**Background**

An integrator is equipping a flying school for unmanned aircraft at a customer's airfield. The school trains operators, tows targets and flies observation sorties from one paved runway. It needs a gasoline-engined, fixed-wing, propeller-driven UAV. Twelve a year will be built. It is a middle-priced product: cost counts, but not ahead of airworthiness.

**Goals**

- Carry 10 kg of payload, camera turret included, at a take-off mass of 55 kg.
- Cruise at 120 km/h for 3 hours, and reach 3,500 m.
- Tow a target and let go of the line on command. The line ends in a ring of 5 mm wire and has a 300 N weak link.
- Survive trainees' landings at 2.1 m/s of sink and full mass.
- Withstand 4 g, with a factor of 1.5, and be fit for approval to STANAG 4703.
- Stay controllable after the loss of any one battery, power switch or battery lead.
- Have its batteries charged between flights with the wing in place.

**Constraints**

- The school's van takes a fuselage up to 3.3 m long, 1.4 m wide and 1.25 m high. Its wing racks are 1.8 m long.
- The integrator's payloads measure up to 145 mm long, 135 mm wide and 115 mm high, with four M6 holes on 100 × 80 mm. Some are only strapped down, with 20 mm straps.
- The customer's turret is 148 mm in diameter and weighs 1.3 kg. It hangs from four M5 threads, 44 mm apart lengthwise and 68 mm across, and must see the ground.
- The aircraft stands in the sun, where its skin gets 30 K hotter than its frame. The surfaces must stay true.
- The maker is a small airframe workshop. It cannot lay up composite laminates, and the volume will not pay for injection moulds.

## Design

**Fifty-five kilograms off a runway**

Take-off weight is 540 N. With 10 kg of payload and about 5 kg of fuel, the empty aircraft has to come out near 40 kg. At 4 g and a factor of 1.5, the wing must stand 6 g.

I assume a lift-to-drag ratio of 10, so cruise drag is 54 N. At 33.3 m/s that is 1.8 kW, or 2.8 kW at the shaft with a 65 % propeller. A 60 cc engine of about 4.5 kW would keep some 3 kW at 3,500 m, which leaves almost nothing for climbing or towing. I take a 120 cc flat twin of 12 hp (8.9 kW), driving a 737 mm propeller directly.

A pusher between twin booms would give the turret a cleaner view. But the booms would have to stand more than 740 mm apart, and each needs its own forming tools. One fuselage with the engine in front needs two half-shells. The price is that the nose leg stands in the turret's level view ahead.

The wing goes on top, so its joint stays clear of payload and turret. Its 1.5 m² stalls at about 21 m/s with a lift coefficient of 1.3; 1.0 m² would stall at 26 m/s, too fast for trainees. The span is 3.2 m.

**Shells without laminating**

The fuselage halves are 2.3 m long, too big to print sensibly. I form them from ASA sheet in hollow tools, which give a true outside, and trim them on a router. Walls are 2.5 mm on the fuselage, 2 mm on the wing and 1.28 mm on the tail. Two tailplane skin shapes serve all four places, since the upper right is also the lower left.

ASA is soft and expands in the sun, so a laser-cut plywood skeleton stiffens the skins and takes the loads of wing and landing gear. Aft of the last stringers the boom has formers but no spars, so there the shell itself carries the tail. Thirty kelvin puts about 5 MPa into the fuselage sides. Stringers divide them into bays that I estimate buckle at 8 MPa or more. Glass-epoxy strips lap the fuselage seams, and a gap-filling methacrylate bonds the shells.

Cowl, hatch, tips and fairings are sintered PA12, because their lugs and curves would each need a tool. Flaps, ailerons, elevators and rudder are bevelled cedar strips.

**A wing that parts in the middle**

The 1.8 m racks rule out a one-piece wing. Two panels slide onto a carbon tube. At 6 g each carries 540 × 6 / 2 = 1,620 N at about 0.67 m, or 1,080 N m at the root. A 40 × 3 mm tube has a section modulus of 3,000 mm³ and sees 360 MPa; a 30 × 3 mm tube would see 690 MPa.

The tube's sleeve lies between two 9 mm plywood webs with carbon caps. Two sintered collars, 230 mm apart, pass 1,080 / 0.23 = 4,700 N each to the webs.

Six M8 bolts hold the wing to plywood rails. Nylon and wood would creep under the preload, so each bolt clamps an aluminium sleeve against a steel nut: 8 kN on 49.5 mm² is 162 MPa.

**Trainees' landings**

A landing at 2.1 m/s brings 55 × 2.1² / 2 = 121 J. I use one leaf bow of 7075-T6, 10 mm thick, because sprung struts would add sliding parts and seals. I estimate 1,440 N and 70 mm of rise at each wheel. The bow then stores 2 × 1,440 × 0.07 / 2 = 101 J, and the tyres take the rest.

At the clamp the lever is 281 mm and the leaf 86 mm wide, so the upright load alone gives 282 MPa. Two 6.4 mm holes through the leaf would raise that to 332 MPa. So the screws pass outside it, and half-round clamps let it rock. With wheel spin-up I estimate 390 MPa against a yield of 503 MPa. The screws end in two aluminium bars that pass through both 12 mm gear frames.

The nose leg is its own spring: 17 mm 42CrMo4 bar, bent soft and hardened to 42 HRC. I estimate 780 MPa in its crank at 2,800 N with drag, against 1,180 MPa. It turns in two bronze bushes ahead of the firewall. The firewall is 12 mm plywood between 3 mm aluminium plates, with crush sleeves at the engine and steering screws. At rest the propeller clears the runway by 108 mm. It would strike once the nose wheel rises 86 mm (108 × 835 / 1,047), so the leg's travel must be worked out, and the leg lengthened if need be.

**Control, power and the tow line**

One type of servo does every job: 3.0 N m rated, 6.7 N m peak. I size the surfaces for 1,110 Pa at 51 m/s.

| Axis | Needs | Has, rated |
|---|---|---|
| Ailerons | 3.4 N m | 4.5 N m |
| Elevators | 1.7 N m | 3.3 N m |
| Rudder | 2.3 N m | 3.3 N m |
| Nose steering | 2.5 N m | 3.75 N m |

An aileron, for instance, is 1,110 Pa × 0.092 m × 0.688 m × 0.049 m. Steering is 154 N on the wheel, 0.8 friction and 20 mm of trail. Flaps use the ailerons' section and length, at lower speed. Throttle and choke need 1 N m at most. The turret has its own motors.

The tow line's ring hangs on a sliding steel pin. With 300 N on a dry pin I expect 270 N to draw it. At 16 mm on its arm the servo would give only 187 N rated, and release would rely on peak torque. So the rod sits in a hole at 10 mm, where rated torque gives 3.0 / 0.010 = 300 N and peak torque 670 N. The arm swings 37° to each side for the 12 mm stroke.

Two 16 Ah packs feed the servo rail through separate fuses, transistor switches and diodes. At 8 A they last 4 hours together, or 2 hours singly. Three panel switches only hold the transistors off, so a broken one leaves its rail on; the fourth is in series with the ignition. An 11.1 V, 10 Ah pack runs autopilot, radios and turret at 3 A, for 3.3 hours. If it fails, the servo rail keeps the autopilot and control receivers alive.

Tail leads run in a conduit through the boom, and wing leads to sockets under the roots. Pitot and static hoses have their own couplings. The fuel vent crosses over the tank and leaves under the belly, aft of the silencers. The silencers stand 15 mm off the shell, with a ventilated aluminium shield between.

**Building it and getting back in**

The skeleton is slotted together with engine mount, steering blocks and tow release in it, then bonded into the right half-shell; the left half closes it. Tail, landing gear, engine, avionics, packs and tank follow, then the wing, and last its fairing and the hatch. The bolt sleeves are bonded with the wing on its own rails, which removes the build-up of tolerances.

Six screws free the hatch. Under it are the fuses and the payload floor. All packs come out once that floor is lifted with its payload, the ignition pack by sliding aft from under its loosened strap. Tank and avionics need the wing off.

**Against the brief**

- **Payload, 10 kg at 55 kg:** met on an estimated 41.0 kg empty, 1.0 kg over my aim. That leaves 4.0 kg of fuel. A full 7 litre tank allows 9.0 kg of payload.
- **3 hours at 120 km/h:** missed at full payload. At 0.5 kg/kWh the engine burns 1.4 kg/h, so 4.0 kg lasts 2.9 hours. A full tank should last about 3.6 hours, but the avionics pack is empty at 3.3. Three hours take 4.2 kg, and whether the other 0.8 kg covers take-off, climb and reserve is to be worked out. To be tested. The empty aircraft must lose 1.0 kg, so that a full tank flies with a full payload.
- **3,500 m:** to be tested.
- **Tow release at 300 N:** met at rated torque, with 300 N against the 270 N that I expect on a dry pin; to be tested dry and dirty. For towing itself, 8,900 × 0.65 / 33.3 − 54 leaves about 120 N at sea level and 120 km/h; the buyer must be asked for the target's drag.
- **2.1 m/s of sink; 4 g with a factor of 1.5:** to be tested; the stresses above are within yield for the landing gear. The fatigue life of bow and nose leg is still to be calculated, and the wing tube's 360 MPa to be set against its maker's strength.
- **STANAG 4703:** to be shown.
- **One electrical failure:** met for batteries, switches and battery leads. But all servo power crosses one board, each surface has one servo, losing the avionics pack silences the telemetry modem, and losing the ignition pack or its switch stops the engine. These stay open: the modem needs a back-up feed from the servo rail, stepped up to 11.1 V, and a failure analysis must settle which servos and board paths to double, and whether the ignition needs a second pack and switch.
- **Charging with the wing on:** met, outside the aircraft. Charge sockets on board would need the tank drained first, and nobody should have to remember that. So every pack has a plug of its own, is strapped but not taped down, and comes out through the hatch. A servo pack takes at least 16 / 8 = 2 hours.
- **Van and racks:** met, at 2.93 m long, 1.25 m wide and 1.13 m high, with panels 1.62 m long once the joiner tube is drawn out; left in, it makes 1.9 m.
- **Payloads:** met for bolted ones, with four M6 nuts, 130 mm of height and 150 mm between the washers of the floor's own screws. Met for strapped ones too: the slots for the straps reach out to 71 mm from the middle, past the edge of a 135 mm payload, at 67.5 mm, but short of the floor's bearers, at 72 mm. Slots that ended at 67 mm would be covered by payloads wider than about 130 mm.
- **Turret:** met. It hangs under the nose floor by four M5 screws on 44 × 68 mm, and sees the ground.
- **Sun:** to be tested on painted shells, the boom's above all. Its sides have no stringers aft of the first former, so their buckling under sun and tail load together needs a sum first, and stringers if that fails.
- **Cost:** not costed; parts, tools and hours have yet to be priced for twelve a year.

Balance is the other weak spot. The centre of gravity must lie 220 to 290 mm behind the wing's root nose, and I estimate 221 mm at full payload and 55 kg. An estimate can't vouch for 1 mm, so the first aircraft must be weighed. A full payload whose own centre lies more than about 6 mm ahead of the floor's middle would break that limit. With the turret alone the aircraft needs three ballast plates, 2 kg in all. So the 1.0 kg must come off at the packs or ahead of them: swapped for fuel 330 mm further aft, it moves the centre back 1.0 × 330 / 55 = 6.0 mm. The turret alone may then need a fourth plate. The packs themselves, at 4 and 3.3 hours, have little to spare, so where the 1.0 kg can be saved is still to be found.

The model below doesn't have this saving yet. It must be made, and the balance redone, before release.

design.py (build123d, millimetres) builds the pieces and their assembly, and ends with product, the parts list, where each made piece names the folder of its shop programs. Its other words: bodies: what moves as one, the first standing still; joins: how the copies of a body hold; joints: a tree, each at 0 in the pose drawn; loops: pins that close a linkage; rolls: how it runs on the floor; cables: drawn only; order: each copy with the way it comes from, and how far; show: about six seconds of the product at work; along: threaded on before the wire is fixed; yearly: how many are made in a year; spec: the ratings, loads, sizes and flows of such a product; drives: what moves each axis; tools: tool points with their payload; balances: it walks, flies, swims or balances. Part 1 of 6:

FILE: design.py
"""Tehuelche 320-C: a gasoline fixed-wing UAV. x runs aft from the spinner's tip, y to the right wing, z up from the runway."""
import functools
import math
from collections import defaultdict

from build123d import *


RIGHT, LEFT = 1, -1
SIDES = {RIGHT: "Right", LEFT: "Left"}
BOND, SHELL_BOND = 0.12, 0.17  # line between bonded pieces, and at a formed shell; the methacrylate adhesive bites into ASA and fills gaps to 3
SEAM = 0.4  # gap round cowl and hatches
RIM = 6  # what a room or a mould reaches past a parting

HULL_WALL, HULL_DRAFT = 2.5, 2
HULL = [  # x, half width, keel, top, width and height of the shoulder, width and height of the bilge
    (125, 58, 419, 535, 55, 55, 55, 55), (160, 66, 414, 544, 62, 50, 62, 56), (190, 74, 402, 550, 68, 45, 68, 58),
    (215, 80, 372, 555, 72, 43, 66, 56), (240, 86, 340, 559, 76, 42, 58, 50), (275, 92, 327, 564, 80, 41, 48, 42),
    (352, 104, 325, 577, 90, 42, 34, 32), (470, 117, 325, 601, 102, 56, 30, 30), (580, 125, 326, 634, 108, 64, 30, 30),
    (690, 130, 329, 675, 104, 64, 30, 30), (770, 131, 332, 689, 74, 48, 30, 30), (900, 131, 338, 689, 44, 40, 30, 30),
    (1130, 124, 353, 672, 36, 36, 30, 30), (1340, 104, 366, 629, 40, 34, 32, 32), (1530, 82, 377, 592, 50, 46, 36, 36),
    (1700, 66, 386, 562, 52, 48, 40, 40), (1910, 55, 396, 541, 46, 46, 42, 42), (2170, 48, 403, 529, 38, 40, 40, 42),
    (2340, 44, 402, 528, 30, 34, 34, 38), (2500, 37, 400, 528, 22, 24, 24, 26), (2600, 28, 438, 528, 14, 18, 17, 21),
    (2710, 13, 497, 528, 7, 9, 8, 11), (2860, 9, 512, 528, 6, 7, 6, 7)]
HULL_RUN = (276, 2840)  # the shell is faired past both its ends
FIREWALL_X, FIREWALL_T, HULL_END = 352, 12, 2688
HATCH_FRONT, HATCH_REAR, FAIRING_END = 510, 705, 790
HATCH_SILL = ((HATCH_FRONT, 563), (HATCH_REAR, 622), (772, 642))  # x, z of the cut in each side
SIDE_SEAM = (2, 0.4)  # diameter and depth of the groove between cowl and hatch
HATCH_FRAME_T, HATCH_WAY = 9.5, 179  # depth of the hatch frame's sides under the shell, and the clear width between them
TRIM_R = 10.5  # inside corners that the router leaves in the shells
COWL_FRONT, COWL_WALL = 136, 2
COWL_SPLIT = ((130, 497), (FIREWALL_X, 535))  # x, z
COWL_SCREWS = [(340, 415), (340, 485), (204, 515), (312, 535)]  # x, z on each side
COWL_DECK_SCREWS = [(340, 0.88), (340, 0.35)]  # x, and how far round the shoulder
HATCH_SCREWS, HATCH_FRAME_SCREW = [(519, 0.3), (560, 0.62), (680, 0.78), (722, 0.8)], (502, 0.22)
ANCHOR_SCREWS = [(669, 446), (683, 576), (708, 484), (764, 577), (787, 404), (795, 491), (835, 448)]  # x, z on the left side
DECK_ANCHOR, COWL_ANCHOR = (469, 0.18), (273, 376)
SWITCHES = [(x, z) for z in (580, 556) for x in (707, 745)]
SPARK_GROMMET, FUEL_DOT, SWITCH_DEPTH = (404, 505), (780, 570), 20  # the filler is on the right
SCOOPS, SCOOP_D = {1: (1265, 532), -1: (1400, 520)}, 22  # air in and out for the radios, on the right
VENT_AT = (995, 45)  # the tank's vent, under the belly and aft of the silencers
SEAM_STRIP, SEAM_ROOM = (30, 0.5), 1.7  # glass-epoxy across the inside of the seam; what the frames leave free over it
SEAM_RUNS = {"Front keel": (-1, 366, 1028), "Middle keel": (-1, 1172, 1316), "Rear keel": (-1, 1348, 2450), "Front deck": (1, 392, 494), "Rear deck": (1, 1336, 2536)}
FIREWALL_LAP, FIREWALL_FLANGE, FIREWALL_COLLAR_Z = 25, 16, 372

# Plywood frames and floors
PLY, TAB = 6, 30
NOSE_FRAME_X, GEAR_FRAME_X, GEAR_FRAME_T, REAR_FRAME_X, FORMER_X = 716, (1030, 1158), 12, 1346, (1640, 1980, 2320)
RAIL_Z, RAIL_T, RAIL_TAB = 592, 12, (98, 112)
GEAR_PLATE_Z, GEAR_PLATE_T, GEAR_BAR, GEAR_BAR_Y = 376, 12, (30, 10), 66
FLOORS = {  # front face, rear face, underside, thickness, middle of the tabs
    "nose": (FIREWALL_X + FIREWALL_T, NOSE_FRAME_X, 358, PLY, 62),
    "tank": (NOSE_FRAME_X + PLY, GEAR_FRAME_X[0], 386, PLY, 24),
    "gear": (GEAR_FRAME_X[0] + GEAR_FRAME_T, GEAR_FRAME_X[1], GEAR_PLATE_Z, GEAR_PLATE_T, GEAR_BAR_Y),
    "tow": (GEAR_FRAME_X[1] + GEAR_FRAME_T, REAR_FRAME_X, 392, PLY, 24)}
SIDE_STRINGER = (4, 18)  # thickness and depth
SIDE_BAYS = {  # from, to, and the heights of the stringers on each side
    "Nose": (420, NOSE_FRAME_X, (436, 504)), "Tank": (*FLOORS["tank"][:2], (466, 528)), "Gear": (*FLOORS["gear"][:2], (456, 512)),
    "Tow": (*FLOORS["tow"][:2], (456, 512)), "Boom": (REAR_FRAME_X + PLY, FORMER_X[0], (456, 502))}
SHELF_Z, SHELF_X, TRAY_Z = 470, (380, 500), 500
SERVO_WALL_Y, SERVO_WALL_END, SERVO_WALL_TAB = 54, 460, 392
NOSE_TRAY_Z, NOSE_TRAY_SLIDE, NOSE_TRAY_SCREWS = FLOORS["nose"][2] + PLY, 116, [(448, -38), (448, 38)]
CLEAT, CLEAT_SCREWS = (18, 104), (-38, 38)  # under the avionics tray
CLEAT_X = (GEAR_FRAME_X[0] + GEAR_FRAME_T + CLEAT[0] / 2, GEAR_FRAME_X[1] - CLEAT[0] / 2)
FUEL_WAY, SENSOR_WAY, GROMMET_D = (72, 392), (0, 492), 14  # y, z in the firewall
CONDUIT_D, CONDUIT_X, CONDUIT_Z = 20, (1440, 2336), 497
TEE_NUTS = {3: (4, 13, 5, 1), 5: (6.5, 15, 10, 1.4), 6: (8, 19, 10, 1.4)}  # DIN 1624: barrel, flange, length, flange's thickness
INSERTS = {3: (4, 6), 5: (6, 10)}  # heat-set: outside, length
INSERT_D = INSERTS[3][0]
PAYLOAD_X, PAYLOAD_HALF, PAYLOAD_Z, PAYLOAD_T, PAYLOAD_ROOM = (528, 690), 88, 440, 12, 130  # the floor over the packs, and the height free above it
PAYLOAD_NUTS, PAYLOAD_STRAPS = [(x, y) for x in (559, 659) for y in (-40, 40)], (570, 637)
BEARER_X, BEARER_Y, BEARER_WIDE, BEARER_PEG = (595, 680), 80, 16, 8  # its two screws and pegs
BALLAST, BALLAST_PLATES = (130, 110, 6), 3  # steel, 0.67 kg each

# ---- Wing: a NACA four-digit section, flat under its rear half
WING_X, WING_Z, INCIDENCE, DIHEDRAL = 728, 663, 3.2, 2.5
ROOT_CHORD, WING_THICK, WING_CAMBER, WING_SKIN = 595, 0.13, 0.023, 2
WING = [(0, 0), (850, 96), (1520, 280)]  # span, leading edge; the trailing edge is straight
WING_TIP = [(WING[-1][0] + BOND, WING[-1][1], WING_THICK), (1544, 300, 0.135), (1562, 350, 0.145), (1576, 425, 0.16), (1589, 505, 0.17), (1600, 570, 0.15)]
ROOT_EDGE = [(-20, 0.3), (30, 1.6), (120, 2.5), (240, 2.6), (420, 1.8), (615, 0.2)]  # of the upper skin, cut back for the dihedral
EDGE_LAND = 1  # half the thickness of a trailing edge
SURFACE_CHORD, SURFACE_LENGTH, SURFACE_Y = 95, 688, {"flap": 484, "aileron": 1174}
WING_HINGE_X, WING_HINGE_Z, WING_HINGES = ROOT_CHORD - SURFACE_CHORD, 10.5, (-300, -100, 100, 300)
SURFACE_NOSE = ((3, 8.6), (3, -3.5), 12)  # the corners of its nose, and where the bevel ends
HINGE_GAP, HINGE_D, HINGE_DEPTH = 3, 5, 24
WEB_X, SPAR_X, SPAR_T, SPAR_END = 234, 296, 9, 1506  # front faces of the spar box's two webs
CAP, CAP_SPAN = (2, 20), (20, 1020)  # carbon, on the outer faces of both webs
ROOT_RIB_Y, ROOT_RIB_T, RIB_Y = 10, 9, (295, 620, 850, 1250, 1496)
JOINER_D, JOINER_WALL, JOINER_HALF, SLEEVE_D, JOINER_Z = 40, 3, 305, 43, 20.5
BOLT_RIB_Y, COLLAR_LENGTH, COLLAR_TENON = 133, 60, (24, 14)
COLLAR_Y = (ROOT_RIB_Y + (ROOT_RIB_T + COLLAR_LENGTH) / 2 + BOND, JOINER_HALF - COLLAR_LENGTH / 2)
BOX_RIB_Y, RIB_TAB, ROOT_TAB = (BOLT_RIB_Y, *RIB_Y[1:3]), (4.4, 10), 14  # length and height of a rib's tab; height of a spar's
STRINGER_T, STRINGERS = 4, [(113, RIB_Y[1]), (174, RIB_Y[2]), (364, RIB_Y[4]), (426, RIB_Y[4])]  # front face, last rib
TAPE_T, WING_TAPE, TAIL_TAPE = 0.4, 11, 8  # glass tape inside the leading edges, and how far aft it reaches
ROOT_PINS, ROOT_PIN_D = (75, 455), 8
WING_BOLTS = [(795, 110, 110), (938, 107, 120), (1268, 82, 60)]  # x, y, length of the M8
BOLT_SLEEVE, BOLT_BORE, RAIL_NUT = (12, 9), 12.3, (12.2, 24, 8, 2)  # outside and bore; its hole; the nut's barrel and flange, and their lengths
WASHERS = {3: (3.2, 7, 0.5), 5: (5.3, 10, 1), 6: (6.4, 12, 1.6), "axle": (6.4, 17, 3), "wedge-lock": (8.7, 16.6, 2.5)}  # ISO 7089, DIN 7349, DIN 25201
WASHER_T, BOLT_WELL = WASHERS["wedge-lock"][2], 20
WING_SERVO_AHEAD, WING_LEAD_X, POD_LEAD = 66, 336, (124, 20)
ROOT_SOCKETS = {"Servo socket": (WING_LEAD_X, 28), "Antenna socket": (WING_LEAD_X, 52), "Pitot coupling": (WING_LEAD_X, 76), "Static coupling": (317, 64),
                "Camera socket": (140, 40)}
PITOT_AT, WHIP_AT, WHIP_LEAN = (328, 930), (462, 1413), -8  # chord, span on the left wing; the right has a cap in the antenna's place
POD = [(772, 18, 726), (792, 21, 729), (850, 22, 728), (920, 20, 719), (980, 15, 708), (1020, 8, 698)]  # x, half width, top

# ---- Tail
TAIL_SKIN, TAIL_THICK = 1.28, 0.10  # the wall as it leaves the tool
TAIL_CORE, TAIL_SPIGOT = TAIL_SKIN + SHELL_BOND, TAIL_SKIN + 0.25  # how far under the surface ribs and spigots end
TAIL_HINGE_AT, TAIL_SWEEP, ANHEDRAL = (2608, 0, 553), 4.6, 6.8
TAIL = [(0, -228), (585, -174)]  # along the hinge, leading edge
TAIL_ROOT, ELEVATOR_CHORD, ELEVATOR_NOSE = 45, 75, 8.4
TAIL_TIP = [(TAIL[-1][0] + BOND, TAIL[-1][1]), (600, -165), (612, -130), (622, -60), (629, 10), (634, 58)]
ELEVATOR_HINGES, ELEVATOR_HORN_Y = (105, 315, 525), 57
TAIL_TUBE_X, TAIL_TUBE_D, TAIL_RIB_Y = -135, 16, (62, 285, 566)
FIN = [(575, 2390, 2800), (1078, 2650, 2918)]  # z, leading edge, trailing edge
FIN_ROOT = [(514, 2325, 2786, 0.125), (529, 2354, 2789, 0.112), (548, 2375, 2794, 0.102), (FIN[0][0] - BOND, *FIN[0][1:], TAIL_THICK)]
FIN_TIP = [(FIN[1][0] + BOND, *FIN[1][1:]), (1095, 2661, 2922), (1108, 2680, 2925), (1116, 2725, 2927), (1124, 2815, 2929), (1130, 2900, 2930)]
RUDDER_HINGE_AT, RUDDER_SWEEP, RUDDER_Z = (2691, 0, 552), 16.5, (531, 1076.5)
RUDDER_HINGES, RUDDER_HORN, RUDDER_SLOPE = (125, 310, 490), 76, 0.104  # along the hinge
FIN_POST_X, FIN_POST_Z, FIN_RIB_Z, FIN_LEAD_X = 2552, (450, 790), (592, 778, 1058), 2590
TAIL_STRINGER_T, TAILPLANE_LAP, FIN_LAP = 3, 4, 7  # how far from the chord the stringers are halved into the ribs
TAILPLANE_STRINGERS = (-49, -87, -124, -163)  # front faces, from the hinge
FIN_STRINGERS = [(-54, 2), (-99, 2), (-135, 2), (-180, 2), (-225, 1)]  # the same, with the rib that each ends on
RUDDER_SERVO_AT, RUDDER_SERVO_Y = (2598, 644), 13
ELEVATOR_SERVO_AT, ELEVATOR_SERVO_Y, ELEVATOR_SERVO_LEAN = (2492, 448), 29, 28
SPIGOT, TAIL_TAB = 10, (5, 5)  # how far tips and root reach into the skins; length and height of a rib's tab
GPS_X, GPS_TOP = 1730, 636

# ---- Servos and links: standard 40 x 20 case, holes on 48 x 10, M3 ball links
SERVO_HOLES = [(x, y) for x in (-14, 34) for y in (-5, 5)]
SERVO_MID, SERVO_DEPTH, SERVO_LUG, SERVO_POCKET = 10, 28, 2.5, (41, 21)
ARM_HOLES, ARM_TOP, BALL_HALF, LINK_REACH = (16, 24, 10), 17, 4, 10  # the last hole is for the tow release
BALL_Z = ARM_TOP + BALL_HALF
HORN_T, HORN_FOOT, HORN_SCREWS, HORN_BALL = 6, (14, 46), (22, 38), (1, 19)
HORN_PLATE = (28, 12, 1.5, 15.6)  # length, width, thickness, pitch of its holes
PILOT = 2.2  # for tapping screws 2.9
SPARE_HORN_Y, SPARE_HORN_DEPTH = -184, 13  # a plate covers each aileron's second horn station, this far from its middle

# ---- Power plant, along the thrust line from the spinner's tip
THRUST_Z, DOWN_THRUST = 468, 4
SPINNER_D, SPINNER_END, PROP_D, PROP_PITCH, PROP_ANGLE = 120, 128, 737, 356, 10
PROP_HUB, PROP_PCD = (104, 128), 34  # six M5 round a 10 mm pilot
CYLINDER_X, CYLINDER_STAGGER, HEAD_Y, EXHAUST_PORT = 258, 3, 134, (81, -46)
FLANGE_X, FLANGE_T, FLANGE_HOLES = 305, 7, (80, 70)  # the mounting flange of a 120 cc twin
STANDOFF_D, STANDOFF_PIN = 20, (3, 8, 6.5)  # its dowel: diameter, length, distance from the screw
ENGINE_PLATE, CRUSH_D = (54, 372, 540, 3), 10  # half width, lower and upper edge, thickness
PLATE_TONGUE = (30, 354)  # half width and lower edge of the plate behind the lower steering block
CARB_SHAFTS, CARB_ROD_Y, CARB_SERVO_AT = {"throttle": -59, "choke": -84}, 33, (410, 432)
CAN_D, CAN_ENDS, CAN_CLIP_X, CAN_Z, CAN_DROOP, CAN_CLIP_TAB = 64, (-212, 142), 644, 369, 2.5, 43
CLIP_PAD, CLIP_SPACER = (40, 9), (14, 8)  # side and thickness of the pad; diameter and length of the heat break
SHIELD = [(372, 368), (440, 368), (474, 334), (820, 334), (820, 382), (684, 382), (684, 426), (372, 426)]  # x, z
SHIELD_T, SHIELD_GAP, SHIELD_CORNER, SHIELD_SPACER_D = 0.8, 5, 8, 8
SHIELD_SCREWS = [(386, 416), (438, 416), (522, 416), (480, 373), (600, 373), (800, 373)]

# ---- Landing gear
MAIN_AXLE, TRACK, MAIN_WHEEL = (1188, 95), 694, (190, 48, 128)  # x, z; tyre diameter, width, rim
BOW_T, BOW_R, BOW_SHOULDER, BOW_SLOPE, BOW_Y = 10, 90, 78, 37, 306  # bent at nine thicknesses
BOW_ROOT, BOW_KNEE, BOW_BOLT_X = (1057, 1143), (1117, 1180), (1052, 1148)
BOW_BOLTS = [(x, s * GEAR_BAR_Y) for x in BOW_BOLT_X for s in SIDES]
BOW_CLAMP_R, BOW_CLAMP_X, BOW_EAR = 10, (1045, 1155), (8, 10)  # the half-round clamps; how far an ear stands out, and its width
BOW_TOP = GEAR_PLATE_Z - BOW_CLAMP_R
NOSE_WHEEL = (126, 42, 74)
STEER_X, LEG_D, LEG_TOP = 333, 17, 450
LEG_JOURNAL = (16, 357, 353)  # diameter and lower end of the ground length, and where it has run out
LEG_PATH = [(102, 150, 34, 55), (32, 180, 70, 55), (20, 30, 160, 37)]  # a straight, a turn about the bar, then radius and angle of a bend
LEG_FOOT, LEG_FLAT = 98, (42, 33.3, 6.8, 20.4)  # the last straight; length, width and thickness of its hammered end, and the run-out
GUARD_R, GUARD_T, GUARD_AT, GUARD_SCREWS = 84, 2, (8, -2), (9.5, 19)  # its centre from the axle; its screws, to each side and up the leg
BLOCK_Z, BLOCK_SIZE, BLOCK_BOLT_Y, BLOCK_THREAD = (357, 425), (30, 52, 20), 18, 16
STEER_ARM_R, STEER_ARM_T, STEER_LUG, STEER_SERVO_AT = 30, 8, 23, (410, -6)
STEER_LEAD = (STEER_SERVO_AT[0] - 26, STEER_SERVO_AT[1])
HUB_LENGTH, SPOKES = 34, 10

# ---- Equipment
TANK_AT, TANK_SIZE, TANK_STRAPS = 876, (278, 170, 170), (804, 948)  # 7 litres
CHOCK, CHOCK_PAD = (212, 64, 12), (32, 42)  # width, height and thickness of the tank's chocks; y and height of their pads
PACK_X, PACK_SIZE, PACK_PAD_Y = (494, 544, 594), (49, 136, 50), 44
PLUGS = {"Servo pack": (8, 16), "Avionics pack": (5, 10), "Ignition pack": (7, 12), "Charge": (9, 14)}  # XT60, XT30, two keyed poles, and the charger's six at 4.2 pitch
PLUG_X, PLUG_Z, PLUG_ENDS = -15.5, (38, 16), (-6, 12)  # in a pack's left end: the supply plug, and under it the socket for the charger's plug
STRAP_WIDE, STRAP_T, PACK_LAP, TANK_LAP = 20, 1.5, 30, 120  # at 7 N/cm2 the tank's four laps hold 670 N, 12 g
IGNITION_AT, IGNITION_STRAP_X = {"Ignition unit": (464, -42, 180), "Ignition pack": (456, 52, 0)}, 473  # x, y, turned
TURRET_X, TURRET_D, TURRET_Z, TURRET_POSTS, TURRET_LEAD_Y = 654, 148, 307, (22, 34), 30
BALL_R, BALL_WIDE, TILT_Z, TURRET_LOOK = 42, 76, 276, 60
BLADE_AT = (1230, 74)  # the video antenna, under the right side of the belly
TOW_X, TOW_SERVO_Z, TOW_HEAD_Z, TOW_SLOT, TOW_BOTTOM, TOW_STROKE = 1331.5, 470, 414, (346, 352), 338, 12
AUTOPILOT_X, RADIO_X, RADIO_Y, RADIO_HOLES = 1088, 1316, {"Telemetry modem": -34, "Video transmitter": 34}, (40, 44)
BOARD_X, BOARD_Y, BOARD_SIZE, BOARD_HOLES, BOARD_LIFT = 1217, 16, (130, 100, 1.6), (120, 90), 6
SERVO_PLUGS = [(10.5 * (k - 5), 18) for k in range(11)]
PACK_PLUGS, PACK_PITCH, SWITCH_PLUGS = [(-41, -44), (-5, -44), (31, -44)], (7.2, 7.2, 5), [(-53, -28), (-17, -28), (19, -28)]
SIGNAL_PLUG, AUTOPILOT_PLUG, MODEM_PLUG, PAYLOAD_PLUG = (0, 45), (-38, 45), (32, 45), (46, 45)
FUSE_X, FUSE_Z = 610, (488, 460, 524, 552)  # on the left wall: both servo packs, avionics, ignition
PAD = (44, 26, 3)

WING_AT = Pos(WING_X, 0, WING_Z) * Rot(0, INCIDENCE, 0)
PANEL_AT = WING_AT * Rot(DIHEDRAL, 0, 0)
TAIL_AT = Pos(TAIL_HINGE_AT) * Rot(-ANHEDRAL, 0, 0) * Rot(0, 0, -TAIL_SWEEP)
FIN_AT = Rot(90, 0, 0)
RUDDER_AT = Pos(RUDDER_HINGE_AT) * Rot(0, RUDDER_SWEEP, 0) * FIN_AT
BOARD_AT = Pos(BOARD_X, BOARD_Y, TRAY_Z + PLY) * Rot(0, 0, 90)
ENGINE_AT = Pos(0, 0, THRUST_Z) * Rot(0, -DOWN_THRUST, 0)
ACROSS, LEVEL = Rot(0, 0, 90), Rot(-90, 0, 0)  # flat pieces are drawn on XZ; these stand them across, or lay them level
FLIPPED = Rot(180, 0, 0)
LOW = (Align.CENTER, Align.CENTER, Align.MIN)
CUT = Mode.SUBTRACT
piece = functools.cache


# ======================================================================== Geometry
def sin(degrees):
    return math.sin(math.radians(degrees))


def cos(degrees):
    return math.cos(math.radians(degrees))


def tan(degrees):
    return math.tan(math.radians(degrees))


def sided(at, side):
    """The place of the same thing on that side."""
    if side == RIGHT:
        return at
    plane = Plane(at)
    origin, x, z = (Vector(v.X, -v.Y, v.Z) for v in (plane.origin, plane.x_dir, plane.z_dir))
    return Plane(origin, x_dir=x, z_dir=z).location


def spot(at, *point):
    return (at * Pos(*point)).position


def facing(point, way, x=None):
    return (Plane(point, z_dir=way) if x is None else Plane(point, x_dir=x, z_dir=way)).location


def rod(at, d, low, high):
    """A cylinder along the z of a place."""
    return Solid.make_cylinder(d / 2, high - low, Plane(at * Pos(0, 0, low)))


def block(x, y, z):
    return Solid.make_box(x[1] - x[0], y[1] - y[0], z[1] - z[0], Plane((x[0], y[0], z[0])))


def across(points, reach=400):
    """A side outline (x, z), drawn right through along y."""
    return Solid.extrude(Face(Wire.make_polygon([(x, -reach, z) for x, z in points])), (0, 2 * reach, 0))


def turned(profile):
    """A solid about z from its outline (radius, z)."""
    return Solid.revolve(Face(Wire.make_polygon([(r, 0, z) for r, z in profile])), 360, Axis.Z)


def tube(d, bore, length):
    return turned([(bore / 2, 0), (d / 2, 0), (d / 2, length), (bore / 2, length)])


def mirrored(shape):
    return shape.mirror(Plane.XZ)


def straight(rows, at):
    """The row at this value of its first column, on straight lines between the rows and past their ends."""
    a, b = next((pair for pair in zip(rows, rows[1:]) if at <= pair[1][0]), rows[-2:])
    return tuple(u + (v - u) * (at - a[0]) / (b[0] - a[0]) for u, v in zip(a, b))


def faired(rows, at):
    """The same on curves that pass through the rows and never overshoot them."""
    rates = [[(v - u) / (b[0] - a[0]) for u, v in zip(a, b)] for a, b in zip(rows, rows[1:])]
    slopes = [rates[0], *([2 * p * q / (p + q) if p * q > 0 else 0 for p, q in zip(a, b)] for a, b in zip(rates, rates[1:])), rates[-1]]
    k = next((k for k in range(len(rates)) if at <= rows[k + 1][0]), len(rates) - 1)
    h = rows[k + 1][0] - rows[k][0]
    t = (at - rows[k][0]) / h
    return [(1 + 2 * t) * (1 - t) ** 2 * a + t * (1 - t) ** 2 * h * p + t * t * (3 - 2 * t) * b + t * t * (t - 1) * h * q
            for a, b, p, q in zip(rows[k], rows[k + 1], slopes[k], slopes[k + 1])]


def steps(first, last, count):
    return [first + (last - first) * k / (count - 1) for k in range(count)]


def hull_row(x, wall=0.0):
    """The fuselage's row at x, that far under its surface."""
    _, half, keel, top, deck_y, deck_z, bilge_y, bilge_z = faired(HULL, x)
    side, low, high = (wall * math.hypot(1, (b - a) / 2) for a, b in zip(faired(HULL, x - 1)[1:4], faired(HULL, x + 1)[1:4]))
    return x, half - side, keel + low, top - high, deck_y - side, deck_z - high, bilge_y - side, bilge_z - low


def hull_corner(row, way):
    """The control points of the shoulder (way 1) or the bilge (-1), from the deck or the belly to the side."""
    x, half, keel, top, deck_y, deck_z, bilge_y, bilge_z = row
    z, wide, high = (top, deck_y, deck_z) if way > 0 else (keel, bilge_y, bilge_z)
    flat = [Vector(x, y, z - way * y * tan(HULL_DRAFT)) for y in (half - wide, half - 0.45 * wide)]
    side = Vector(x, half, z - way * high)
    return [*flat, Vector(x, half, 0.45 * side.Z + 0.55 * flat[1].Z), side]


def hull_section(row, rim=None):
    """The whole outline, or with a rim the right half and that much past the middle."""
    x, _, keel, top = row[:4]
    shoulder, bilge = hull_corner(row, 1), hull_corner(row, -1)
    past = rim or 0
    head, foot = (x, -past, top + past * tan(HULL_DRAFT)), (x, -past, keel - past * tan(HULL_DRAFT))
    edges = [Edge.make_line(head, shoulder[0]), Edge.make_bezier(*shoulder), Edge.make_line(shoulder[3], bilge[3]),
             Edge.make_bezier(*bilge[::-1]), Edge.make_line(bilge[0], foot)]
    if rim is None:
        return Wire(edges + [mirrored(edge) for edge in edges])
    middle = (x, -rim, (keel + top) / 2)
    return Wire([Edge.make_line(middle, head), *edges, Edge.make_line(foot, middle)])


@functools.cache
def hull(first, last, wall=0.0, rim=None, count=14):
    return Solid.make_loft([hull_section(hull_row(x, wall), rim) for x in steps(first, last, count)])


def on_side(x, z, wall=0.0):
    """A place on the flat of the right side, z outward."""
    slope = (hull_row(x + 1)[1] - hull_row(x - 1)[1]) / 2
    return facing((x, hull_row(x)[1], z), (-slope, 1, 0), (1, slope, 0)) * Pos(0, 0, -wall)


def corner_point(row, way, t):
    a, b, c, d = hull_corner(row, way)
    return a * (1 - t) ** 3 + b * (3 * t * (1 - t) ** 2) + c * (3 * t * t * (1 - t)) + d * t ** 3


def on_shoulder(x, t):
    """A place on the right shoulder, t from the deck (0) to the side (1), z outward."""
    def point(x, t):
        return corner_point(hull_row(x), 1, t)
    return facing(point(x, t), (point(x + 1, t) - point(x - 1, t)).cross(point(x, t + 0.01) - point(x, t - 0.01)))


def on_flank(x, z):
    """A place on the right side or the foot of its shoulder, z outward."""
    row = hull_row(x)
    if z <= row[3] - row[5]:
        return on_side(x, z)
    return min((on_shoulder(x, t) for t in steps(0.7, 0.98, 29)), key=lambda at: abs(at.position.Z - z))


def hull_height(x, y, way, wall=0.0):
    """The height of the deck (way 1) or the belly (-1) at x, y, that far under the surface."""
    row = hull_row(x, wall)
    return straight([(0, row[3] if way > 0 else row[2]), *(tuple(corner_point(row, way, t))[1:] for t in steps(0, 0.9, 31))], abs(y))[1]


def on_belly(x, y):
    """z outward, x aft."""
    def point(x, y):
        return Vector(x, y, hull_height(x, y, -1))
    along = point(x + 1, y) - point(x - 1, y)
    return facing(point(x, y), (point(x, y + 1) - point(x, y - 1)).cross(along), along)


def ordinate(u, chord, thick, camber, face):
    """The height of the upper (1) or lower (-1) face at u of the chord."""
    if camber and face < 0 and u > 0.5:
        return -EDGE_LAND + (ordinate(0.5, chord, thick, camber, face) + EDGE_LAND) * 2 * (1 - u)
    half = 5 * thick * (0.2969 * math.sqrt(u) - 0.126 * u - 0.3516 * u ** 2 + 0.2843 * u ** 3 - 0.1036 * u ** 4)
    mean = camber * ((0.8 * u - u * u) / 0.16 if u < 0.4 else (0.2 + 0.8 * u - u * u) / 0.36)
    return chord * (mean + face * half) + face * EDGE_LAND * (1 - max(1 - 2 * u, 0) ** 2)


def foil_point(station, u, face, wall):
    y, nose, tail, thick, camber = station
    chord = tail - nose
    z, before, after = (ordinate(v, chord, thick, camber, face) for v in (u, max(u - 1e-6, 0), u + 1e-6))
    way = Vector(-1, 0, 0) if u == 0 else Vector(before - after, 0, 2e-6 * chord).normalized() * face
    return Vector(nose + u * chord, y, z) - way * wall


def foil_edges(station, face, wall):
    """One face of an aerofoil from the nose aft; under the skin it ends where it meets the chord."""
    end = 1.0
    while face * foil_point(station, end, face, wall).Z < 0.1:
        end -= 0.001
    flat = station[4] and face < 0
    points = [foil_point(station, (0.5 if flat else end) * q * q, face, wall) for q in steps(0, 1, 13)]
    edges = [Edge.make_spline(points, parameters=list(range(13)))]
    return edges + [Edge.make_line(points[-1], foil_point(station, end, face, wall))] if flat else edges


def foil(station, wall=0.0, face=0, rim=0):
    """An aerofoil's outline: whole, or one face closed along the chord, or by a rim past it."""
    if not face:
        upper, lower = foil_edges(station, 1, wall), foil_edges(station, -1, wall)
        return Wire([*upper, Edge.make_line(upper[-1] @ 1, lower[-1] @ 1), *lower])
    edges = foil_edges(station, face, wall)
    nose, tail = edges[0] @ 0, edges[-1] @ 1
    back = [tail, Vector(tail.X + rim / 10, tail.Y, -face * rim), *([Vector(nose.X - rim / 10, nose.Y, -face * rim)] if rim else []), nose]
    return Wire(edges + [Edge.make_line(a, b) for a, b in zip(back, back[1:])])


def panel(stations, wall=0.0, face=0, rim=0, ruled=True):
    return Solid.make_loft([foil(station, wall, face, rim) for station in stations], ruled)


def nose_tape(stations, wall, reach):
    """Glass tape bedded across the seam inside a leading edge."""
    def section(station):
        end = math.sqrt(reach / (station[2] - station[1]))
        outer, inner = ([foil_point(station, q * q, 1 if q > 0 else -1, deep) for q in steps(-end, end, 12)] for deep in (wall + 0.2, wall + 0.2 + TAPE_T))
        return Wire([Edge.make_spline(outer), Edge.make_line(outer[-1], inner[-1]), Edge.make_spline(inner[::-1]), Edge.make_line(inner[0], outer[0])])
    return Solid.make_loft([section(station) for station in stations], True)


def foil_z(station, x, face, wall=0.0):
    """The height of a face at x, that far under the surface."""
    _, nose, tail, thick, camber = station
    z, before, after = (ordinate((v - nose) / (tail - nose), tail - nose, thick, camber, face) for v in (x, x - 0.5, x + 0.5))
    return z - face * wall * math.hypot(1, after - before)


def wing_station(y):
    return (*straight(WING, y), ROOT_CHORD, WING_THICK, WING_CAMBER)


def tail_station(y):
    return (*straight(TAIL, y), ELEVATOR_CHORD, TAIL_THICK, 0)


def fin_station(z):
    return (*straight(FIN, z), TAIL_THICK, 0)


def wing_span(first, last):
    return [wing_station(y) for y in (first, *(row[0] for row in WING[1:-1] if first < row[0] < last), last)]


def on_wing(x, y, face):
    """A place on the panel's upper or lower face, z outward."""
    def point(x, y):
        return Vector(x, y, foil_z(wing_station(y), x, face))
    along = point(x + 1, y) - point(x - 1, y)
    return facing(point(x, y), along.cross(point(x, y + 1) - point(x, y - 1)) * face, along)


def wing_height(x, y, face):
    """How high above the runway the right wing's face lies at x, y."""
    z = WING_Z
    for _ in range(4):
        own = spot(PANEL_AT.inverse(), x, y, z)
        z += foil_z(wing_station(own.Y), own.X, face) - own.Z
    return z


def rib_outline(station, wall, front, rear):
    """A rib's outline on XY, between two cuts."""
    return (Face(foil((0, *station[1:]), wall)) & block((front, rear), (-1, 1), (-99, 99))).faces()[0].rotate(Axis.X, -90)


def flat(sketch, thickness):
    """Inside a BuildPart: a sheet piece from its sketch."""
    extrude(Pos(0, thickness / 2, 0) * sketch.sketch, thickness, dir=(0, -1, 0))


# ======================================================================== Fuselage
def saddle():
    """The side outline of the opening for hatch and wing, from its front to its rear."""
    tail = spot(WING_AT, ROOT_CHORD, 0, 0).X
    seat = [(x, wing_height(x, straight([(0, 115), (1200, 95), (tail, 10)], x)[1], -1) - 1.2) for x in (810, 860, 930, 1030, 1200)]
    return [(HATCH_FRONT, 720), *HATCH_SILL, *seat, (tail + 8, 624), (tail + 8, 720)]


def gear_notch():
    front, rear = BOW_CLAMP_X[0] - 1, BOW_CLAMP_X[1] + 1
    return [(rear, 300), (rear, BOW_TOP + 3), (front, BOW_TOP + 3), (front, 300)]


def routed(points, radius=TRIM_R):
    """A side outline with the router's radius in its corners, on XY."""
    with BuildSketch() as outline:
        Polygon(*points, align=None)
        fillet(outline.vertices(), radius)
    return outline.sketch.face()


def elevator_servo_at():
    x, z = ELEVATOR_SERVO_AT
    return facing((x, ELEVATOR_SERVO_Y, z), (0, 1, 0), (cos(ELEVATOR_SERVO_LEAN), 0, sin(ELEVATOR_SERVO_LEAN)))


def servo_window(at):
    """The window in a skin for a servo at this place, on XY as (x, z)."""
    middle, way = spot(at, SERVO_MID, 0, 0), Plane(at).x_dir
    with BuildSketch() as window:
        with Locations((middle.X, middle.Z)):
            RectangleRounded(60, 25, 3.5, rotation=math.degrees(math.atan2(way.Z, way.X)))
    return window.sketch.face()


def hull_cuts():
    return [routed(saddle()), routed(gear_notch()), servo_window(elevator_servo_at())]


def turret_posts():
    return [(TURRET_X + a * TURRET_POSTS[0], b * TURRET_POSTS[1]) for a in (-1, 1) for b in (-1, 1)]


def clip_screw():
    """x, z of the screw that holds a canister."""
    return CAN_CLIP_X + CAN_CLIP_TAB * sin(CAN_DROOP), CAN_Z + CAN_CLIP_TAB * cos(CAN_DROOP)


def anchor_screws():
    """Places, drawn as on the right, of the screws in the left half."""
    return [on_side(x, z) for x, z in ANCHOR_SCREWS] + [on_shoulder(*DECK_ANCHOR)]


def hull_holes(side):
    """Place (z outward) and diameter of the holes in one half, drawn as on the right."""
    holes = [(on_side(*SPARK_GROMMET), GROMMET_D), (on_side(*clip_screw()), 7), (on_shoulder(*HATCH_FRAME_SCREW), 3.4)]
    holes += [(on_side(x, z), 3.4) for x, z in SHIELD_SCREWS]
    holes += [(Pos(x, y, hull_row(x)[2]) * FLIPPED, 10) for x, y in NOSE_TRAY_SCREWS if y > 0]  # for the driver, and drains
    holes += [(on_side(x, z), 12.2) for x, z in (SWITCHES if side == LEFT else [FUEL_DOT])]
    holes += [(Pos(x, y, hull_row(x)[2]) * FLIPPED, 14) for x, y in turret_posts() if y > 0]
    holes += [(Pos(x, 0, hull_row(x)[2]) * FLIPPED, d) for x, d in ((TOW_X, TOW_BODY_D + 0.2), *((x, 24) for x, _ in gear_notch()[1:3]))]  # tow body; drains
    holes += [(Pos(x, 0, hull_row(x)[3]), d) for x, d in ((GPS_X, 10), (FIN_POST_X, TAIL_TUBE_D + 0.5), (FIN_LEAD_X, 10))]
    if side == LEFT:
        return holes + [(at, 3.4) for at in anchor_screws()]
    holes += [(on_belly(TURRET_X, TURRET_LEAD_Y), GROMMET_D), (on_belly(*VENT_AT), 12.2), (on_belly(*BLADE_AT), 12.2)]  # turret lead, tank vent, video antenna
    return holes + [(on_side(x, z), SCOOP_D) for x, z in SCOOPS.values()]


def hull_length(wall, rim, past=0):
    """The right half from the firewall to the end, and so far past them."""
    return hull(*HULL_RUN, wall, rim, 110) & block((FIREWALL_X - past, HULL_END + past), (-50, 200), (200, 800))


def glue_line(face):
    """Inside a BuildPart: an upper or lower skin ends short of its parting by half the glue line."""
    split(bisect_by=Plane((0, 0, 0), z_dir=(0, 0, face)).offset(SHELL_BOND / 2))


def side_seam():
    """Where the middle of a ball runs that cuts the seam from the cowl's split to the hatch's sill."""
    d, deep = SIDE_SEAM
    return [spot(on_flank(x, straight((COWL_SPLIT[1], HATCH_SILL[0]), x)[1]), 0, 0, d / 2 - deep) for x in steps(FIREWALL_X - 4, HATCH_FRONT, 6)]


@functools.cache
def hull_half():
    with BuildPart() as part:
        add(hull_length(0, RIM) & block((0, 3000), (SHELL_BOND / 2, 200), (0, 900)))
        add(hull_length(HULL_WALL, RIM, 4), mode=CUT)
        for outline in hull_cuts():
            extrude(Plane.XZ * outline, 200, both=True, mode=CUT)
        seam = Edge.make_spline(side_seam())
        add(Solid.sweep(Face(Wire.make_circle(SIDE_SEAM[0] / 2, Plane(seam @ 0, z_dir=seam % 0))), seam), mode=CUT)
    return part.part


def fuselage(side):
    with BuildPart() as part:
        add(hull_half())
        add([rod(at, d, -9, 4) for at, d in hull_holes(side)], mode=CUT)
    return part.part


@piece
def make_right_fuselage():
    return fuselage(RIGHT)


@piece
def make_left_fuselage():
    return mirrored(fuselage(LEFT))


@piece
def make_seam_strip(name):
    """Laps 15 on each half. It is bonded into the right half first, and the left half's edge is guided onto it."""
    (way, first, last), (wide, thick) = SEAM_RUNS[name], SEAM_STRIP

    def section(x):
        outer = [Vector(x, y, hull_height(x, y, way, HULL_WALL + SHELL_BOND)) for y in steps(-wide / 2, wide / 2, 7)]
        return Wire.make_polygon(outer + [point - (0, 0, way * thick) for point in outer[::-1]])
    with BuildPart() as part:
        add(Solid.make_loft([section(v) for v in steps(first, last, round((last - first) / 30))]))
        if way > 0 and first < GPS_X < last:
            add(rod(Pos(GPS_X, 0), 10, 300, 700), mode=CUT)
    return part.part


@piece
def make_air_scoop():
    """On the side, with its mouth toward -x."""
    r = SCOOP_D / 2
    with BuildPart() as part:
        with BuildSketch(Plane.XY.offset(SHELL_BOND)):
            RectangleRounded(4 * r + 12, 2 * r + 14, 8)
        extrude(amount=1.5)
        for grow, mode in ((1.5, Mode.ADD), (0, CUT)):
            with BuildSketch(Plane.XZ):
                Polygon((grow - 2 * r - 2, grow - 1), (2 * r + 3 * grow, grow - 1), (2 * r + 3 * grow, 1), (0, 14 + grow), (grow - 2 * r - 2, 14 + grow), align=None)
            extrude(amount=r + grow, both=True, mode=mode)
    return part.part


def frame_outline(x, thickness, wall=HULL_WALL + BOND, room=SEAM_ROOM):
    """What fits inside the shell at both faces of a frame, on XY as (y, z). It is flat over the seam strips, where a formed wall is thickest too."""
    rows = [hull_row(v, wall) for v in (x, x + thickness)]
    row = [0, *((max if k == 2 else min)(r[k] for r in rows) for k in (1, 2, 3)), *(max(r[k] for r in rows) for k in range(4, 8))]
    return Plane.YZ.location.inverse() * (Face(hull_section(row)) & block((-1, 1), (-200, 200), (row[2] + room, row[3] - room))).faces()[0]


def slots_for(*floors, room=0.2):
    """Inside a BuildSketch: slots for the tabs of these floors, with so much room in height."""
    for name in floors:
        _, _, z, thickness, y = FLOORS[name]
        for s in SIDES:
            window((s * y - TAB / 2 - 0.1, s * y + TAB / 2 + 0.1), (z - 0.1, z + thickness + room - 0.1), 0)


def window(x, y, radius, mode=CUT):
    """Inside a BuildSketch: a rounded rectangle between these limits."""
    with Locations(((x[0] + x[1]) / 2, (y[0] + y[1]) / 2)):
        if radius:
            RectangleRounded(x[1] - x[0], y[1] - y[0], radius, mode=mode)
        else:
            Rectangle(x[1] - x[0], y[1] - y[0], mode=mode)


def holes_at(points, d):
    with Locations(*points):
        Circle(d / 2, mode=CUT)


def servo_seat(x, y, angle=0):
    """Inside a BuildSketch: pocket and screw holes for a servo with its output at x, y."""
    with Locations(Location((x, y), angle)):
        window((SERVO_MID - SERVO_POCKET[0] / 2, SERVO_MID + SERVO_POCKET[0] / 2), (-SERVO_POCKET[1] / 2, SERVO_POCKET[1] / 2), 0.5)
        holes_at(SERVO_HOLES, 3.2)


def wall_slots():
    """Inside a BuildSketch: slots for the tabs of both servo walls."""
    for s in SIDES:
        window((SERVO_WALL_TAB - 0.1, SERVO_WALL_TAB + TAB + 0.1), sorted((s * (SERVO_WALL_Y - 0.1), s * (SERVO_WALL_Y + PLY + 0.1))), 0)


def standoff_feet():
    """Where the stand-offs' axes meet the front engine plate (y, z), and their lengths: the upper pair, then the lower."""
    feet = []
    for high in (1, -1):
        start = spot(ENGINE_AT, FLANGE_X, 0, high * FLANGE_HOLES[1] / 2)
        length = (FIREWALL_X - ENGINE_PLATE[3] - start.X) / cos(DOWN_THRUST)
        feet.append((FLANGE_HOLES[0] / 2, start.Z + length * sin(DOWN_THRUST), length))
    return feet


def engine_bolts():
    return [(s * y, z) for y, z, _ in standoff_feet() for s in SIDES]


def block_bolts():
    return [(s * BLOCK_BOLT_Y, z + BLOCK_SIZE[2] / 2) for z in BLOCK_Z for s in SIDES]


def rod_windows():
    """Inside a BuildSketch: ways through the firewall for the throttle, choke and steering rods."""
    window((-CARB_ROD_Y - 7, -CARB_ROD_Y + 7), (394, 428), 5)
    window((CARB_ROD_Y - 7, CARB_ROD_Y + 7), (380, 422), 5)
    window((-STEER_ARM_R - 12, -STEER_ARM_R + 11), (378, 405), 4)


@piece
def make_firewall():
    with BuildPart() as part:
        with BuildSketch(Plane.XZ) as outline:
            add(frame_outline(FIREWALL_X, FIREWALL_T, room=-1))
            slots_for("nose", room=PLY + 0.3)  # the nose tray's tabs lie on the floor's
            holes_at(engine_bolts() + block_bolts(), CRUSH_D + 0.1)
            holes_at([FUEL_WAY, SENSOR_WAY], GROMMET_D)
            rod_windows()
        flat(outline, FIREWALL_T)
    return part.part


@piece
def make_engine_plate():
    """One on each face of the firewall. The screws of engine and steering blocks clamp them on the crush sleeves, so that no wood bears the preload."""
    half, low, high, thickness = ENGINE_PLATE
    with BuildPart() as part:
        with BuildSketch(Plane.XZ) as outline:
            window((-half, half), (low, high), 12, Mode.ADD)
            window((-PLATE_TONGUE[0], PLATE_TONGUE[0]), (PLATE_TONGUE[1], low + 12), 6, Mode.ADD)
            window((-26, 26), (SENSOR_WAY[1] - 22, high - 24), 10)
            rod_windows()
            holes_at(engine_bolts() + block_bolts(), 6.4)
            holes_at([(y, z + STANDOFF_PIN[2]) for y, z in engine_bolts()], STANDOFF_PIN[0] + 0.1)
        flat(outline, thickness)
    return part.part


@piece
def make_crush_sleeve():
    return tube(CRUSH_D, 6.4, FIREWALL_T)


@piece
def make_firewall_collar():
    """An angle that laps on the firewall's back and on the shell, and so takes thrust and nose gear loads in shear."""
    first = FIREWALL_X + FIREWALL_T + BOND
    inside = [(-1, FIREWALL_FLANGE), (3, FIREWALL_FLANGE), (11, 3), (FIREWALL_LAP + 1, 2)]  # from the firewall, from the shell
    with BuildPart() as part:
        add(hull(first, first + FIREWALL_LAP, HULL_WALL + SHELL_BOND, count=3))
        add(Solid.make_loft([hull_section(hull_row(first + x, HULL_WALL + deep)) for x, deep in inside], True), mode=CUT)
        add(block((300, 400), (-200, 200), (300, FIREWALL_COLLAR_Z)), mode=CUT)
        add([rod(at, 10, -14, 0) for at in both([on_side(*SHIELD_SCREWS[0])])], mode=CUT)
    return part.part


@piece
def make_nose_frame():
    with BuildPart() as part:
        with BuildSketch(Plane.XZ) as outline:
            add(frame_outline(NOSE_FRAME_X, PLY))
            window((-200, 200), (RAIL_Z, 800), 0)
            window((-100, 100), (406, 570), 25)
            slots_for("nose", "tank")
        flat(outline, PLY)
    return part.part


def gear_frame(x, floor):
    wide, high = GEAR_BAR
    with BuildPart() as part:
        with BuildSketch(Plane.XZ) as outline:
            add(frame_outline(x, GEAR_FRAME_T))
            window((-200, 200), (RAIL_Z, 800), 0)
            window((-92, 92), (TRAY_Z, 800), 6)
            window((-70, 70), (440, TRAY_Z - 22), 16)
            slots_for("gear")
            slots_for(floor, room=2.6)
            for post in (at.position for at in tray_posts()[0] if abs(at.position.X - x) < 2 * GEAR_FRAME_T):  # room for a nut under the tray
                window((post.Y - 8, post.Y + 8), (TRAY_Z - 4, TRAY_Z + 1), 0)
            for s in SIDES:
                window(sorted(s * y for y in RAIL_TAB), (RAIL_Z - 1, RAIL_Z + RAIL_T), 0, Mode.ADD)
                window((s * GEAR_BAR_Y - wide / 2 - 0.1, s * GEAR_BAR_Y + wide / 2 + 0.1), (floor_top("gear") - 0.1, floor_top("gear") + high + 0.1), 0)
        flat(outline, GEAR_FRAME_T)
    return part.part


GEAR_BAR_X = (GEAR_FRAME_X[0], GEAR_FRAME_X[1] + GEAR_FRAME_T)


@piece
def make_gear_bar():
    """Takes two of the bow's screws, and passes through both gear frames. At 2.1 m/s of sink, with the wheels spinning up, the rear screw brings 3100 N: 100 MPa."""
    wide, high = GEAR_BAR
    with BuildPart() as part:
        add(block(GEAR_BAR_X, (-wide / 2, wide / 2), (-high / 2, high / 2)))
        add([rod(Pos(x, 0), 6, -high, high) for x in BOW_BOLT_X], mode=CUT)
    return part.part


@piece
def make_front_gear_frame():
    return gear_frame(GEAR_FRAME_X[0], "tank")


@piece
def make_rear_gear_frame():
    return gear_frame(GEAR_FRAME_X[1], "tow")


@piece
def make_rear_frame():
    with BuildPart() as part:
        with BuildSketch(Plane.XZ) as outline:
            add(frame_outline(REAR_FRAME_X, PLY))
            window((-58, 58), (TRAY_Z, 584), 8)
            window((-68, 68), (TRAY_Z, TRAY_Z + PLY + 0.3), 0)  # holds the tray's end down
            window((-70, 70), (412, 446), 14)
            servo_seat(-ARM_HOLES[2], TOW_SERVO_Z)
            slots_for("tow")
        flat(outline, PLY)
    return part.part


@piece
def make_boom_former(k):
    with BuildPart() as part:
        with BuildSketch(Plane.XZ) as outline:
            add(frame_outline(FORMER_X[k], PLY))
            add(frame_outline(FORMER_X[k], PLY, 15, -1), mode=CUT)
            window((-15, 15), (CONDUIT_Z - 15, hull_row(FORMER_X[k])[3] - 8), 6, Mode.ADD)
            holes_at([(0, CONDUIT_Z)], CONDUIT_D + 0.2)
        flat(outline, PLY)
    return part.part


@piece
def make_cable_conduit():
    return tube(CONDUIT_D, CONDUIT_D - 1, CONDUIT_X[1] - CONDUIT_X[0])

@piece
def make_clip_pad():
    with BuildPart() as part:
        with BuildSketch(Plane.XZ) as outline:
            RectangleRounded(CLIP_PAD[0], CLIP_PAD[0], 8)
            holes_at([(0, 0)], TEE_NUTS[5][0])
        flat(outline, CLIP_PAD[1])
    return part.part


def inside_edge(first, last):
    """Points (x, y) along the inside of the right side."""
    return [(x, hull_row(x, HULL_WALL + BOND + 0.04)[1]) for x in steps(first, last, 12)]


@piece
def make_side_stringer(bay):
    """Stands on edge on a flat side, and ends 1 short of the frames. The bays left between stringers, floors and rails buckle at 8 MPa and more; 30 K of sun give 5."""
    first, last, _ = SIDE_BAYS[bay]
    thickness, deep = SIDE_STRINGER
    edge = inside_edge(first + 1, last - 1)
    with BuildPart() as part:
        with BuildSketch(Plane.XZ) as outline:
            with BuildLine():
                for inward in (0, deep):
                    Spline([(x, y - inward) for x, y in edge])
                for x, y in (edge[0], edge[-1]):
                    Line((x, y - deep), (x, y))
            make_face()
        flat(outline, thickness)
    return part.part


def floor_top(name):
    return sum(FLOORS[name][2:4])


def strap_slots(x, y, half):
    """Inside a BuildSketch: two slots for a strap round a load of this half width."""
    for s in SIDES:
        window((x - STRAP_WIDE / 2 - 1, x + STRAP_WIDE / 2 + 1), (y + s * half - 3, y + s * half + 3), 1)


def floor_outline(name, half=None):
    """A floor with its tabs, on XY: from side to side, or so wide."""
    first, last, _, thickness, tab_y = FLOORS[name]
    edge = inside_edge(first, last)
    with BuildSketch() as outline:
        if half:
            window((first, last), (-half, half), 0, Mode.ADD)
        else:
            with BuildLine():
                for s in SIDES:
                    Spline([(x, s * y) for x, y in edge])
                for x, y in (edge[0], edge[-1]):
                    Line((x, -y), (x, y))
            make_face()
        for s in SIDES:
            window((first - thickness, last + thickness), (s * tab_y - TAB / 2, s * tab_y + TAB / 2), 0, Mode.ADD)
    return outline.sketch


def plate_notch():
    """Inside a BuildSketch: room for the rear engine plate's tongue and the heads of its screws."""
    window((FIREWALL_X, FIREWALL_X + FIREWALL_T + 12), (-PLATE_TONGUE[0] - 2, PLATE_TONGUE[0] + 2), 2)


@piece
def make_nose_floor():
    with BuildPart() as part:
        with BuildSketch(Plane.XZ) as outline:
            add(floor_outline("nose"))
            plate_notch()
            x, y = STEER_SERVO_AT
            window((FIREWALL_X, x + SERVO_MID + 30 + NOSE_TRAY_SLIDE), (y - 12, y + 12), 4)  # the steering servo slides in it
            holes_at(NOSE_TRAY_SCREWS, 3.3)
            holes_at(turret_posts(), 5.5)
            holes_at([(TURRET_X, TURRET_LEAD_Y)], 12)
            holes_at([(x, s * BEARER_Y) for x in BEARER_X for s in SIDES], BEARER_PEG + 0.3)
            for x in PACK_X:
                strap_slots(x, 0, PACK_SIZE[1] / 2)
        flat(outline, PLY)
    return part.part


@piece
def make_payload_bearer():
    """Pegged and bonded on the nose floor, aft of where the nose tray slides."""
    (first, last), half, low = BEARER_X, BEARER_WIDE / 2, floor_top("nose")
    with BuildPart() as part:
        with BuildSketch(Plane.XY.offset(low)):
            with Locations(((first + last) / 2, 0)):
                SlotCenterToCenter(last - first, BEARER_WIDE)
        extrude(amount=PAYLOAD_Z - low)
        for y, deep in ((2, half), (-2, -half)):
            with BuildSketch(Plane.XZ.offset(y)):
                window((first + half, last - half), (low + 5, PAYLOAD_Z - 5), 5, Mode.ADD)
            extrude(amount=deep, mode=CUT)
        add([rod(Pos(x, 0, low), BEARER_PEG, 0.5 - PLY, 0) for x in BEARER_X])
        add([rod(Pos(x, 0, PAYLOAD_Z), INSERTS[5][0], -16, 0) for x in BEARER_X], mode=CUT)
    return part.part


@piece
def make_payload_floor():
    """162 x 176 with 130 free above it: four M6 nuts on 100 x 80 for payload or ballast plates, and slots for two 20 mm straps."""
    with BuildPart() as part:
        with BuildSketch(Plane.XZ) as outline:
            window(PAYLOAD_X, (-PAYLOAD_HALF, PAYLOAD_HALF), 6, Mode.ADD)
            holes_at([(x, s * BEARER_Y) for x in BEARER_X for s in SIDES], 5.5)
            holes_at(PAYLOAD_NUTS, TEE_NUTS[6][0])
            for x in PAYLOAD_STRAPS:
                for s in SIDES:
                    window((x - 11, x + 11), sorted((s * 58, s * 71)), 2)  # past a payload 135 wide, and short of the bearers
            window((584, 634), (-30, 30), 14)
        flat(outline, PAYLOAD_T)
    return part.part


@piece
def make_ballast_plate():
    length, wide, thickness = BALLAST
    with BuildPart() as part:
        with BuildSketch(Plane.XZ) as outline:
            with Locations((sum(PAYLOAD_X) / 2, 0)):
                RectangleRounded(length, wide, 8)
            holes_at(PAYLOAD_NUTS, 6.6)
        flat(outline, thickness)
    return part.part


@piece
def make_tank_chock():
    """Stands on the tank floor at each end, with its back on the frame."""
    wide, high, thickness = CHOCK
    with BuildPart() as part:
        with BuildSketch(Plane.XZ) as outline:
            window((-wide / 2, wide / 2), (0, high), 3, Mode.ADD)
            window((-72, 72), (-10, 22), 8)
        flat(outline, thickness)
    return part.part


@piece
def make_tank_floor():
    with BuildPart() as part:
        with BuildSketch(Plane.XZ) as outline:
            add(floor_outline("tank"))
            window((VENT_AT[0] - 12, VENT_AT[0] + 12), (VENT_AT[1] - 12, 104), 8)  # the vent hose
            window((TANK_AT - 36, TANK_AT + 36), (-45, 45), 20)
            for x in TANK_STRAPS:
                strap_slots(x, 0, TANK_SIZE[1] / 2)
        flat(outline, PLY)
    return part.part


@piece
def make_gear_plate():
    with BuildPart() as part:
        with BuildSketch(Plane.XZ) as outline:
            add(floor_outline("gear", 110))
            holes_at(BOW_BOLTS, CRUSH_D + 0.1)
        flat(outline, GEAR_PLATE_T)
    return part.part


@piece
def make_tow_floor():
    with BuildPart() as part:
        with BuildSketch(Plane.XZ) as outline:
            add(floor_outline("tow", 62))
            holes_at([(TOW_X, 0)], 12.2)
            window((1185, 1290), (-32, 32), 20)
        flat(outline, PLY)
    return part.part


@piece
def make_nose_tray():
    """Carries three servos and the ignition. With the packs out it slides aft, and tilts out through the hatch."""
    first, tab_y = FIREWALL_X + FIREWALL_T, FLOORS["nose"][4]
    with BuildPart() as part:
        with BuildSketch(Plane.XZ) as outline:
            window((first, SERVO_WALL_END + 2), (-tab_y - TAB / 2, tab_y + TAB / 2), 0, Mode.ADD)
            for s in SIDES:
                window((first - PLY, first), (s * tab_y - TAB / 2, s * tab_y + TAB / 2), 0, Mode.ADD)
            plate_notch()
            servo_seat(*STEER_SERVO_AT)
            holes_at(NOSE_TRAY_SCREWS, TEE_NUTS[3][0])
            window((FIREWALL_X, STEER_LEAD[0] + 5), (STEER_LEAD[1] - 5, STEER_LEAD[1] + 5), 4)
            wall_slots()
        flat(outline, PLY)
    return part.part


@piece
def make_servo_wall():
    with BuildPart() as part:
        with BuildSketch(Plane.XZ) as outline:
            window((FIREWALL_X + FIREWALL_T + 4, SERVO_WALL_END), (NOSE_TRAY_Z + PLY, SHELF_Z), 0, Mode.ADD)
            window((SERVO_WALL_TAB, SERVO_WALL_TAB + TAB), (NOSE_TRAY_Z, SHELF_Z + PLY), 0, Mode.ADD)
            servo_seat(*CARB_SERVO_AT)
        flat(outline, PLY)
    return part.part


@piece
def make_ignition_shelf():
    with BuildPart() as part:
        with BuildSketch(Plane.XZ) as outline:
            window(SHELF_X, (-78, 78), 10, Mode.ADD)
            wall_slots()
            for name, (_, y, _) in IGNITION_AT.items():
                strap_slots(IGNITION_STRAP_X, y, UNITS[name][0][1] / 2)
        flat(outline, PLY)
    return part.part


def four(pitches):
    return [(a * pitches[0] / 2, b * pitches[1] / 2) for a in (-1, 1) for b in (-1, 1)]


def board_holes():
    return four(BOARD_HOLES)


def tray_posts():
    """Places on the avionics tray of the spacers under the board, then under each radio."""
    return [[BOARD_AT * Pos(x, y) for x, y in board_holes()], *([Pos(RADIO_X + x, middle + y, TRAY_Z + PLY) for x, y in four(RADIO_HOLES)] for middle in RADIO_Y.values())]


@piece
def make_avionics_tray():
    edge = [(GEAR_FRAME_X[0], 85), (1262, 85), (REAR_FRAME_X - 6, 66), (REAR_FRAME_X + PLY, 66)]
    with BuildPart() as part:
        with BuildSketch(Plane.XZ) as outline:
            Polygon(*[(x, -y) for x, y in edge], *edge[::-1], align=None)
            holes_at([tuple(at.position)[:2] for posts in tray_posts() for at in posts], TEE_NUTS[3][0])
            holes_at([(x, y) for x in CLEAT_X for y in CLEAT_SCREWS], 3.3)
            window((BOARD_X - 32, BOARD_X + 32), (BOARD_Y - 45, BOARD_Y + 45), 12)
            strap_slots(AUTOPILOT_X, 0, UNITS["Autopilot"][0][1] / 2)
        flat(outline, PLY)
    return part.part


@piece
def make_tray_cleat():
    with BuildPart() as part:
        with BuildSketch(Plane.XZ) as outline:
            Rectangle(*CLEAT)
            holes_at([(0, y) for y in CLEAT_SCREWS], TEE_NUTS[3][0])
        flat(outline, PLY)
    return part.part
